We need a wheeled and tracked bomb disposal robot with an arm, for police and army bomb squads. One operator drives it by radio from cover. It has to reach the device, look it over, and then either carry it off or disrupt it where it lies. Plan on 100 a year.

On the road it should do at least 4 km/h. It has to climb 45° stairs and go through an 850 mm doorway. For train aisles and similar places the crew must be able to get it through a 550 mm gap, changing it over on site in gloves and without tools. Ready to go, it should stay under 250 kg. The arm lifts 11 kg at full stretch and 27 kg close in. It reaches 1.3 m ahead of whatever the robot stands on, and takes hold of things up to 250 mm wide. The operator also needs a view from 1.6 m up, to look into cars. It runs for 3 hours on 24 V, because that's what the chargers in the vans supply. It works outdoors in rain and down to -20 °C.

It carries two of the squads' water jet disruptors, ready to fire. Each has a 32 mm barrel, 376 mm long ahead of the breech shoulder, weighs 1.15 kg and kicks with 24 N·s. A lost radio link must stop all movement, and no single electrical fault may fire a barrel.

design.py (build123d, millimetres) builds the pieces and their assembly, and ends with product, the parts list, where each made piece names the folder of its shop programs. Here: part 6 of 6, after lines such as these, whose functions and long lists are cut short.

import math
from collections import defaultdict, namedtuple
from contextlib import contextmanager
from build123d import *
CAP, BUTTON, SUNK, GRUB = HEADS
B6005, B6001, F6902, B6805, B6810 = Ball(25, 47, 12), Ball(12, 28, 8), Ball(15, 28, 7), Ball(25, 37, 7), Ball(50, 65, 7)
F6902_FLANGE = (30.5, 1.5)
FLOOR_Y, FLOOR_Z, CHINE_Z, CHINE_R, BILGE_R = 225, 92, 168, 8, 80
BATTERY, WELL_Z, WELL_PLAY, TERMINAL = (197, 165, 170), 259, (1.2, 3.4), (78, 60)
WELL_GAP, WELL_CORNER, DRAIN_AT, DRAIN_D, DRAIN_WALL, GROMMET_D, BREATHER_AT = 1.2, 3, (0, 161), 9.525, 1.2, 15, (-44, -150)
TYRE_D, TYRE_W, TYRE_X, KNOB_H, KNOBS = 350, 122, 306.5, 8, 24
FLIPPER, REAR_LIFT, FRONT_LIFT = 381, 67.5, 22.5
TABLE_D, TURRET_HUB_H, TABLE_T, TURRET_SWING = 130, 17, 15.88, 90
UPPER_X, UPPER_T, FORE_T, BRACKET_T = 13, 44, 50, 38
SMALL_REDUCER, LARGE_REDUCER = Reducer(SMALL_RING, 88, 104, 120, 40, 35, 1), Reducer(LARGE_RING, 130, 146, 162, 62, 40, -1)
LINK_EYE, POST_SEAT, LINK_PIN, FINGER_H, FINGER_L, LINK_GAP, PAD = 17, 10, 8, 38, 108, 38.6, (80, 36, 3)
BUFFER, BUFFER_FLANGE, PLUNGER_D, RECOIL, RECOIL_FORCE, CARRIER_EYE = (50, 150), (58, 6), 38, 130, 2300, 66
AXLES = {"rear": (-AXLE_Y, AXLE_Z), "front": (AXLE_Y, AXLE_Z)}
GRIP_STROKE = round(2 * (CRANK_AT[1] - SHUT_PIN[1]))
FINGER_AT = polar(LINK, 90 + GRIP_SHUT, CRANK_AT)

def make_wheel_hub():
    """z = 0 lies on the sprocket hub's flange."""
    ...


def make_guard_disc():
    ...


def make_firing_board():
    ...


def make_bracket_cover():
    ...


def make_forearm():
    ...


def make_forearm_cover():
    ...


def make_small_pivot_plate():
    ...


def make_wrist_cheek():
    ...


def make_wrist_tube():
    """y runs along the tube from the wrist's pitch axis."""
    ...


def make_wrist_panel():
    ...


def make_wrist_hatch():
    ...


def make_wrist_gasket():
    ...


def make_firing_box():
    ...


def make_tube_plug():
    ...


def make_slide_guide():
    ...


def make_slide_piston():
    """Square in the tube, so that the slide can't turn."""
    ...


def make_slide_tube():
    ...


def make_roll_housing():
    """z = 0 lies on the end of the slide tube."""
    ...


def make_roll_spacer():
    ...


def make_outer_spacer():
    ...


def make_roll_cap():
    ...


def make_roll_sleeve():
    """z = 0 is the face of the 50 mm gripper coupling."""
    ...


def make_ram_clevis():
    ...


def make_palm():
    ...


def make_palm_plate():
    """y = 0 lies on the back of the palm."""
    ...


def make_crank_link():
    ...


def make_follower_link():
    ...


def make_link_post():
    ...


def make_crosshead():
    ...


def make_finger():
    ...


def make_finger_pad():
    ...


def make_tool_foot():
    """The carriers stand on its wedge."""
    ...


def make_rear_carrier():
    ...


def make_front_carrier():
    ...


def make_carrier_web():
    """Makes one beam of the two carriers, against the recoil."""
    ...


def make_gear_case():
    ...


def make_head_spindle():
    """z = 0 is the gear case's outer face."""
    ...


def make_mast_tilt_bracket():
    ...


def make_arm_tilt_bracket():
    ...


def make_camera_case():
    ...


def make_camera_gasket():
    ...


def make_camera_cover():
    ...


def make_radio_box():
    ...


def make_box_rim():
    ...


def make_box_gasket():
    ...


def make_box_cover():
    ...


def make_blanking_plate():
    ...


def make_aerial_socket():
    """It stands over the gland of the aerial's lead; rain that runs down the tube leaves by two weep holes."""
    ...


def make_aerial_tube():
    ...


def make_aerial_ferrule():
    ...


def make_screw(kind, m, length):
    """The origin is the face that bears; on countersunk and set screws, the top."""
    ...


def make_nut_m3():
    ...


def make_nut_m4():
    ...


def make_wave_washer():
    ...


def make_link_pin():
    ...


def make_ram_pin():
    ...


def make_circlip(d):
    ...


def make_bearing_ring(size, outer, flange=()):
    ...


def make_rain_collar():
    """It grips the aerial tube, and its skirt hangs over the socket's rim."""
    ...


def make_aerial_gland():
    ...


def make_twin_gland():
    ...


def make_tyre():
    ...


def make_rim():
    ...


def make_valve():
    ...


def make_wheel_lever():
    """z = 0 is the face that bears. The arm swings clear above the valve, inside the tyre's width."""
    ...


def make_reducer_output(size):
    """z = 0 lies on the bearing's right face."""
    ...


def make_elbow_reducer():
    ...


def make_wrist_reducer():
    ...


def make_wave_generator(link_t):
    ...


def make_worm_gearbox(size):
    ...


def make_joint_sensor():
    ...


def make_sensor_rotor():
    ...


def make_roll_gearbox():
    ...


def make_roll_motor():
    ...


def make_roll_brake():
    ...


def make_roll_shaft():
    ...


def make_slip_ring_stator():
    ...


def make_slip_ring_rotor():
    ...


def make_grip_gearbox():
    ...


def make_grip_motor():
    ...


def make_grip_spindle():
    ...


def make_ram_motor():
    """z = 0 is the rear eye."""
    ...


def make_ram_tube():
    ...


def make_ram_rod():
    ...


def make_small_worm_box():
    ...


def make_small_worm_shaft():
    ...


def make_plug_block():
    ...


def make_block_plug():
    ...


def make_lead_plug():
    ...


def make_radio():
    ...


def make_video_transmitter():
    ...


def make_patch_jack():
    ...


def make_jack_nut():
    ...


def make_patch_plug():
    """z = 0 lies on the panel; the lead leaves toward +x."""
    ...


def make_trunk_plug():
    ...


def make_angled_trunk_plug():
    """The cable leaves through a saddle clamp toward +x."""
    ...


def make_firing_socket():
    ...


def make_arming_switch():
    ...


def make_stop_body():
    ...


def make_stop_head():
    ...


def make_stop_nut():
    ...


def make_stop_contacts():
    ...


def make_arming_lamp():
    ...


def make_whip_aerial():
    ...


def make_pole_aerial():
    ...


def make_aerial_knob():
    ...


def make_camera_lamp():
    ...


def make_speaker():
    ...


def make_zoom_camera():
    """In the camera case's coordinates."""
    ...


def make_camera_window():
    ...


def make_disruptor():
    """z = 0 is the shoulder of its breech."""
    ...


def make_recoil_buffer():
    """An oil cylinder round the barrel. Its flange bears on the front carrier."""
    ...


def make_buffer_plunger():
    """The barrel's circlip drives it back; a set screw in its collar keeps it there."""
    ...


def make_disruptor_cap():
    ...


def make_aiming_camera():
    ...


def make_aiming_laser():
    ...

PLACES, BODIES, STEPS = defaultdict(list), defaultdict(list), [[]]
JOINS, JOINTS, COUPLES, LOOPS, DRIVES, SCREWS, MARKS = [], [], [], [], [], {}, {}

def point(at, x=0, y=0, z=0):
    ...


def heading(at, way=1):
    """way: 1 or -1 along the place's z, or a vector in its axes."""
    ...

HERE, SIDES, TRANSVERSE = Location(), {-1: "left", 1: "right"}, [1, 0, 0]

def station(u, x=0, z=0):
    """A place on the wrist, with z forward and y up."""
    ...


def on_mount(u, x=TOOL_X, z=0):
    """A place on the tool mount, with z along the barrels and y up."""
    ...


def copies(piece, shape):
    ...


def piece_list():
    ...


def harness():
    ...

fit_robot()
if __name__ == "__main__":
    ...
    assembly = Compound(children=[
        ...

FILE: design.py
        *copies("Elbow reducer", make_elbow_reducer()),  # Elbow reducer
        *copies("Elbow wave generator", make_wave_generator(UPPER_T)),  # Elbow wave generator
        *copies("Elbow output", make_reducer_output(SMALL_REDUCER)),  # Elbow output
        *copies("Right worm gearbox", make_worm_gearbox(SMALL_REDUCER)),  # Right worm gearbox
        *copies("Bracket cover", make_bracket_cover()),  # Bracket cover
        *copies("Small pivot plate", make_small_pivot_plate()),  # Small pivot plate
        *copies("Forearm", make_forearm()),  # Forearm
        *copies("Wrist reducer", make_wrist_reducer()),  # Wrist reducer
        *copies("Wrist wave generator", make_wave_generator(FORE_T)),  # Wrist wave generator
        *copies("Wrist output", make_reducer_output(SMALL_REDUCER)),  # Wrist output
        *copies("Forearm cover", make_forearm_cover()),  # Forearm cover
        *copies("Wrist tube", make_wrist_tube()),  # Wrist tube
        *copies("Roll housing", make_roll_housing()),  # Roll housing
        *copies("Roll gearbox", make_roll_gearbox()),  # Roll gearbox
        *copies("Roll motor", make_roll_motor()),  # Roll motor
        *copies("Roll brake", make_roll_brake()),  # Roll brake
        *copies("Roll shaft", make_roll_shaft()),  # Roll shaft
        *copies("Roll sleeve", make_roll_sleeve()),  # Roll sleeve
        *copies("Roll cap", make_roll_cap()),  # Roll cap
        *copies("Bearing 6810 outer", make_bearing_ring(B6810, outer=True)),  # Bearing 6810 outer
        *copies("Bearing 6810 inner", make_bearing_ring(B6810, outer=False)),  # Bearing 6810 inner
        *copies("Roll spacer", make_roll_spacer()),  # Roll spacer
        *copies("Outer spacer", make_outer_spacer()),  # Outer spacer
        *copies("Circlip 50", make_circlip(50)),  # Circlip 50
        *copies("Slip ring stator", make_slip_ring_stator()),  # Slip ring stator
        *copies("Slip ring rotor", make_slip_ring_rotor()),  # Slip ring rotor
        *copies("Slide tube", make_slide_tube()),  # Slide tube
        *copies("Slide guide", make_slide_guide()),  # Slide guide
        *copies("Slide piston", make_slide_piston()),  # Slide piston
        *copies("Plug block", make_plug_block()),  # Plug block
        *copies("Wrist cheek", make_wrist_cheek()),  # Wrist cheek
        *copies("Twin gland", make_twin_gland()),  # Twin gland
        *copies("Arming lamp", make_arming_lamp()),  # Arming lamp
        *copies("Firing board", make_firing_board()),  # Firing board
        *copies("Firing box", make_firing_box()),  # Firing box
        *copies("Arming switch", make_arming_switch()),  # Arming switch
        *copies("Firing socket", make_firing_socket()),  # Firing socket
        *copies("Lead plug", make_lead_plug()),  # Lead plug
        *copies("Block plug", make_block_plug()),  # Block plug
        *copies("Tube plug", make_tube_plug()),  # Tube plug
        *copies("Wrist gasket", make_wrist_gasket()),  # Wrist gasket
        *copies("Wrist hatch", make_wrist_hatch()),  # Wrist hatch
        *copies("Arm tilt bracket", make_arm_tilt_bracket()),  # Arm tilt bracket
        *copies("Gear case", make_gear_case()),  # Gear case
        *copies("Bearing F6902 outer", make_bearing_ring(F6902, outer=True, flange=[F6902_FLANGE])),  # Bearing F6902 outer
        *copies("Bearing F6902 inner", make_bearing_ring(F6902, outer=False)),  # Bearing F6902 inner
        *copies("Head spindle", make_head_spindle()),  # Head spindle
        *copies("Circlip 15", make_circlip(15)),  # Circlip 15
        *copies("Head gearmotor", make_small_worm_box()),  # Head gearmotor
        *copies("Head motor shaft", make_small_worm_shaft()),  # Head motor shaft
        *copies("Camera case", make_camera_case()),  # Camera case
        *copies("Camera window", make_camera_window()),  # Camera window
        *copies("Zoom camera", make_zoom_camera()),  # Zoom camera
        *copies("Camera lamp", make_camera_lamp()),  # Camera lamp
        *copies("Camera gasket", make_camera_gasket()),  # Camera gasket
        *copies("Camera cover", make_camera_cover()),  # Camera cover
        *copies("Ram clevis", make_ram_clevis()),  # Ram clevis
        *copies("Ram tube", make_ram_tube()),  # Ram tube
        *copies("Ram motor", make_ram_motor()),  # Ram motor
        *copies("Ram rod", make_ram_rod()),  # Ram rod
        *copies("Ram pin", make_ram_pin()),  # Ram pin
        *copies("Wrist panel", make_wrist_panel()),  # Wrist panel
        *copies("Palm", make_palm()),  # Palm
        *copies("Grip gearbox", make_grip_gearbox()),  # Grip gearbox
        *copies("Grip motor", make_grip_motor()),  # Grip motor
        *copies("Grip spindle", make_grip_spindle()),  # Grip spindle
        *copies("Crosshead", make_crosshead()),  # Crosshead
        *copies("Crank link", make_crank_link()),  # Crank link
        *copies("Link post", make_link_post()),  # Link post
        *copies("Link pin", make_link_pin()),  # Link pin
        *copies("Follower link", make_follower_link()),  # Follower link
        *copies("Finger", make_finger()),  # Finger
        *copies("Finger pad", make_finger_pad()),  # Finger pad
        *copies("Palm plate", make_palm_plate()),  # Palm plate
        *copies("Tool foot", make_tool_foot()),  # Tool foot
        *copies("Rear carrier", make_rear_carrier()),  # Rear carrier
        *copies("Front carrier", make_front_carrier()),  # Front carrier
        *copies("Carrier web", make_carrier_web()),  # Carrier web
        *copies("Wave washer", make_wave_washer()),  # Wave washer
        *copies("Recoil buffer", make_recoil_buffer()),  # Recoil buffer
        *copies("Buffer plunger", make_buffer_plunger()),  # Buffer plunger
        *copies("Disruptor", make_disruptor()),  # Disruptor
        *copies("Circlip 32", make_circlip(32)),  # Circlip 32
        *copies("Disruptor cap", make_disruptor_cap()),  # Disruptor cap
        *copies("Aiming laser", make_aiming_laser()),  # Aiming laser
        *copies("Aiming camera", make_aiming_camera()),  # Aiming camera
        *copies("Joint sensor", make_joint_sensor()),  # Joint sensor
        *copies("Sensor rotor", make_sensor_rotor()),  # Sensor rotor
        *copies("Angled trunk plug", make_angled_trunk_plug()),  # Angled trunk plug
        *copies("Trunk plug", make_trunk_plug()),  # Trunk plug
        *copies("Radio box", make_radio_box()),  # Radio box
        *copies("Box rim", make_box_rim()),  # Box rim
        *copies("Aerial gland", make_aerial_gland()),  # Aerial gland
        *copies("Aerial socket", make_aerial_socket()),  # Aerial socket
        *copies("Nut M4", make_nut_m4()),  # Nut M4
        *copies("Whip aerial", make_whip_aerial()),  # Whip aerial
        *copies("Patch jack", make_patch_jack()),  # Patch jack
        *copies("Jack nut", make_jack_nut()),  # Jack nut
        *copies("Video transmitter", make_video_transmitter()),  # Video transmitter
        *copies("Stop body", make_stop_body()),  # Stop body
        *copies("Stop head", make_stop_head()),  # Stop head
        *copies("Stop nut", make_stop_nut()),  # Stop nut
        *copies("Stop contacts", make_stop_contacts()),  # Stop contacts
        *copies("Box gasket", make_box_gasket()),  # Box gasket
        *copies("Box cover", make_box_cover()),  # Box cover
        *copies("Radio", make_radio()),  # Radio
        *copies("Blanking plate", make_blanking_plate()),  # Blanking plate
        *copies("Nut M3", make_nut_m3()),  # Nut M3
        *copies("Patch plug", make_patch_plug()),  # Patch plug
        *copies("Rain collar", make_rain_collar()),  # Rain collar
        *copies("Aerial tube", make_aerial_tube()),  # Aerial tube
        *copies("Aerial ferrule", make_aerial_ferrule()),  # Aerial ferrule
        *copies("Pole aerial", make_pole_aerial()),  # Pole aerial
        *copies("Aerial knob", make_aerial_knob()),  # Aerial knob
        *copies("Mast tilt bracket", make_mast_tilt_bracket()),  # Mast tilt bracket
        *copies("Speaker", make_speaker()),  # Speaker
        *copies("Wheel hub", make_wheel_hub()),  # Wheel hub
        *copies("Guard disc", make_guard_disc()),  # Guard disc
        *copies("Tyre", make_tyre()),  # Tyre
        *copies("Rim", make_rim()),  # Rim
        *copies("Valve", make_valve()),  # Valve
        *copies("Wheel lever", make_wheel_lever()),  # Wheel lever
        *copies("Countersunk screw M4x8", make_screw(SUNK, 4, 8)),  # Countersunk screw M4x8
        *copies("Countersunk screw M4x12", make_screw(SUNK, 4, 12)),  # Countersunk screw M4x12
        *copies("Countersunk screw M4x16", make_screw(SUNK, 4, 16)),  # Countersunk screw M4x16
        *copies("Countersunk screw M5x16", make_screw(SUNK, 5, 16)),  # Countersunk screw M5x16
        *copies("Countersunk screw M6x20", make_screw(SUNK, 6, 20)),  # Countersunk screw M6x20
        *copies("Set screw M4x6", make_screw(GRUB, 4, 6)),  # Set screw M4x6
        *copies("Set screw M4x10", make_screw(GRUB, 4, 10)),  # Set screw M4x10
        *copies("Set screw M4x12", make_screw(GRUB, 4, 12)),  # Set screw M4x12
        *copies("Set screw M6x10", make_screw(GRUB, 6, 10)),  # Set screw M6x10
        *copies("Cap screw M3x6", make_screw(CAP, 3, 6)),  # Cap screw M3x6
        *copies("Cap screw M3x8", make_screw(CAP, 3, 8)),  # Cap screw M3x8
        *copies("Cap screw M4x10", make_screw(CAP, 4, 10)),  # Cap screw M4x10
        *copies("Cap screw M4x12", make_screw(CAP, 4, 12)),  # Cap screw M4x12
        *copies("Cap screw M4x16", make_screw(CAP, 4, 16)),  # Cap screw M4x16
        *copies("Cap screw M4x20", make_screw(CAP, 4, 20)),  # Cap screw M4x20
        *copies("Cap screw M4x45", make_screw(CAP, 4, 45)),  # Cap screw M4x45
        *copies("Cap screw M5x12", make_screw(CAP, 5, 12)),  # Cap screw M5x12
        *copies("Cap screw M5x16", make_screw(CAP, 5, 16)),  # Cap screw M5x16
        *copies("Cap screw M5x20", make_screw(CAP, 5, 20)),  # Cap screw M5x20
        *copies("Cap screw M5x22", make_screw(CAP, 5, 22)),  # Cap screw M5x22
        *copies("Cap screw M5x25", make_screw(CAP, 5, 25)),  # Cap screw M5x25
        *copies("Cap screw M5x30", make_screw(CAP, 5, 30)),  # Cap screw M5x30
        *copies("Cap screw M5x35", make_screw(CAP, 5, 35)),  # Cap screw M5x35
        *copies("Cap screw M6x8", make_screw(CAP, 6, 8)),  # Cap screw M6x8
        *copies("Cap screw M6x16", make_screw(CAP, 6, 16)),  # Cap screw M6x16
        *copies("Cap screw M6x20", make_screw(CAP, 6, 20)),  # Cap screw M6x20
        *copies("Cap screw M6x30", make_screw(CAP, 6, 30)),  # Cap screw M6x30
        *copies("Cap screw M8x20", make_screw(CAP, 8, 20)),  # Cap screw M8x20
        *copies("Cap screw M8x30", make_screw(CAP, 8, 30)),  # Cap screw M8x30
        *copies("Cap screw M8x35", make_screw(CAP, 8, 35)),  # Cap screw M8x35
        *copies("Cap screw M8x40", make_screw(CAP, 8, 40)),  # Cap screw M8x40
        *copies("Cap screw M8x50", make_screw(CAP, 8, 50)),  # Cap screw M8x50
        *copies("Cap screw M8x60", make_screw(CAP, 8, 60)),  # Cap screw M8x60
        *copies("Cap screw M10x25", make_screw(CAP, 10, 25)),  # Cap screw M10x25
        *copies("Cap screw M10x55", make_screw(CAP, 10, 55)),  # Cap screw M10x55
        *copies("Cap screw M10x120", make_screw(CAP, 10, 120)),  # Cap screw M10x120
        *copies("Button screw M3x8", make_screw(BUTTON, 3, 8)),  # Button screw M3x8
        *copies("Button screw M4x8", make_screw(BUTTON, 4, 8)),  # Button screw M4x8
        *copies("Button screw M4x10", make_screw(BUTTON, 4, 10)),  # Button screw M4x10
        *copies("Button screw M4x12", make_screw(BUTTON, 4, 12)),  # Button screw M4x12
        *copies("Button screw M4x16", make_screw(BUTTON, 4, 16)),  # Button screw M4x16

        *copies("Button screw M4x20", make_screw(BUTTON, 4, 20)),  # Button screw M4x20
        *copies("Button screw M5x12", make_screw(BUTTON, 5, 12)),  # Button screw M5x12
        *copies("Button screw M5x16", make_screw(BUTTON, 5, 16)),  # Button screw M5x16
        *copies("Button screw M6x10", make_screw(BUTTON, 6, 10)),  # Button screw M6x10
        *copies("Button screw M6x12", make_screw(BUTTON, 6, 12)),  # Button screw M6x12
        *copies("Button screw M6x16", make_screw(BUTTON, 6, 16)),  # Button screw M6x16
        *copies("Button screw M6x20", make_screw(BUTTON, 6, 20)),  # Button screw M6x20
        *copies("Button screw M6x25", make_screw(BUTTON, 6, 25)),  # Button screw M6x25
        *copies("Button screw M8x40", make_screw(BUTTON, 8, 40)),  # Button screw M8x40
    ])

    product = {
        "name": "Wheeled and tracked bomb disposal robot",
        "yearly": 100,
        "pieces": piece_list(),
        "bodies": dict(BODIES),
        "joins": JOINS,
        "joints": JOINTS,  # each range is the joint's own; within them the arm can reach the mast, the flippers and the floor
        "loops": LOOPS,
        "stops": [{"joint": "grip", "at": GRIP_STROKE, "between": MARKS["grip stop"]},
                  *[{"joint": "turret", "at": s * TURRET_SWING, "between": MARKS["turret stop"]} for s in SIDES]],
        "couples": COUPLES,
        "drives": DRIVES,
        "tools": [{"on": "Palm-1", "at": point(station(FINGER_AT[1] + FINGER_L / 2)), "payload_kg": 11}],
        "rolls": {"along": [0, 1, 0], "wheels": [[f"{side} {end} axle", MARKS["tyre", f"{side} {end} axle"]] for side in SIDES.values() for end in AXLES]},
        # Supply rails
        #   Battery rail: two 12 V 40 Ah blocks in series, through a 200 A fuse on the plus post and the 250 A master switch, and back by
        #     the 250 A minus bar; 24 V (29.4 on charge), 35 mm2. All drives at rating take 115 A; tracks and flippers at their peak 190 A.
        #   Drive rail: the battery rail through the 250 A contactor. It feeds the track bridge, and one bus of the fuse box on the deck:
        #     40 A and 6 mm2 to each power board's 50 A plug, 15 A to the control board's five small drivers and two bridges.
        #     On the boards, each brake's feed has a 0.75 A fuse, the wrist's 24 V one of 1.1 A, and grip and roll one of 5 A each.
        #   The fuse box's other bus is on the battery rail: 3 A logic, 10 A converter, 15 A charger socket, 5 A tether socket.
        #   5 V: each power board and the control board makes its own 0.5 A for its chips and angle sensors, and bears 72 V at the inlet.
        #   12 V rail: the converter, 10 A; radio, video transmitter, cameras, lamps and speaker. It stays on after a stop.
        # Stop: the button on the radio box lies in series with the contactor's coil. Pressing it, or a lost link, drops every motor and the
        #   firing board and sets every spring brake; the control board closes the contactor again only after a reset.
        # Axes: driver, and the cable that carries motor, brake and sensor cores
        #   left and right tracks, 31 A, 83 A peak: track bridge, brakes on its outputs, encoders on its inputs; one lead each
        #   rear and front flippers, 7.8 A, 12 A peak, and turret, 3.1 A: first power board, a bridge and a brake output each; one lead each
        #   shoulder, elbow and wrist, 7.8 A, 12 A peak, limited to 11.5, 6.5 and 7.4 A, just under their reducers' peaks, by the
        #     amplified shunt in each motor's lead: second power board; arm trunk, then one lead each.
        #     Their sensors read the next link itself, so that they need no homing.
        #   wrist roll, 2.1 A, and grip, 3.1 A (through the slip ring), a bridge each, limited to 3.6 A; extension, 1 A, limited to 1.6; arm tilt, 0.7 A,
        #     limited to 1.4; the roll's brake and encoder: control board; arm trunk
        #   mast, 1.6 A, limited to 2.9: control board; mast lead.  Pan and mast tilt, 0.7 A, limited to 1.4: control board; coiled head lead
        #   cameras, lamps, speaker and sights: 12 V, video and RS-485 (zoom, focus) cores of the head lead and the arm trunk. There is no fan.
        # Firing has two channels. Each relay on the firing board is fed by that board's own safety controller, 60 s after the key is turned at
        #   the soonest and only on the operator's coded message over RS-485, and is grounded by the control board through its ARM or FIRE core.
        #   Arming charges an isolated capacitor and lights the red lamp. Each barrel's lead stays shorted until it fires, one barrel at a time.
        "cables": harness(),
        # Each pair is clamped in line and its dowel holes are reamed through both; the first piece's are then opened to a slip fit. They stay a pair.
        "tolerances": {"together": [["Flipper hub", "Flipper plate"], ["Left frame", "Left hull side"], ["Right frame", "Right hull side"], ["Clutch plate", "Clutch hub"],
                                    ["Large pivot plate", "Shoulder bracket"], ["Small pivot plate", "Forearm"], ["Small pivot plate", "Wrist cheek"]]},
        "order": STEPS[0],
        "show": [
            {"move": {"roll": 400, "rear flippers": -REAR_LIFT, "front flippers": -FRONT_LIFT - 7, "mast": 400}, "seconds": 1.5},
            {"move": {"shoulder": -75, "elbow": 85, "wrist": -20, "grip": 30, "pan": -20, "mast tilt": -25}, "seconds": 1.3},
            {"move": {"turret": -20, "shoulder": -105, "elbow": 95, "wrist": -42, "extension": 100, "arm tilt": 8}, "seconds": 1.2},
            {"move": {"grip": 10}, "seconds": 0.6},
            {"move": {"turret": 25, "shoulder": -60, "elbow": 85, "wrist": -25, "extension": 0, "wrist roll": 90, "pan": 25, "mast tilt": -10}, "seconds": 1.5},
        ],
        "spec": {"grams": 220000, "size": [2 * TYRE_X + TYRE_W, None, None], "volts": 24, "run_hours": 3,
                 "flows": [{"of": "water", "bar": 0, "in": [*DRAIN_AT, WELL_Z - 5], "out": [*DRAIN_AT, FLOOR_Z - 3], "bore": 6}],  # the battery well's drain
                 "loads": [{"on": "Palm-1", "newtons": 265, "way": [0, 0, -1]},  # 27 kg, lifted close in
                           {"on": "Recoil buffer-2", "newtons": RECOIL_FORCE, "way": heading(on_mount(0), -1)}]},  # a shot
    }
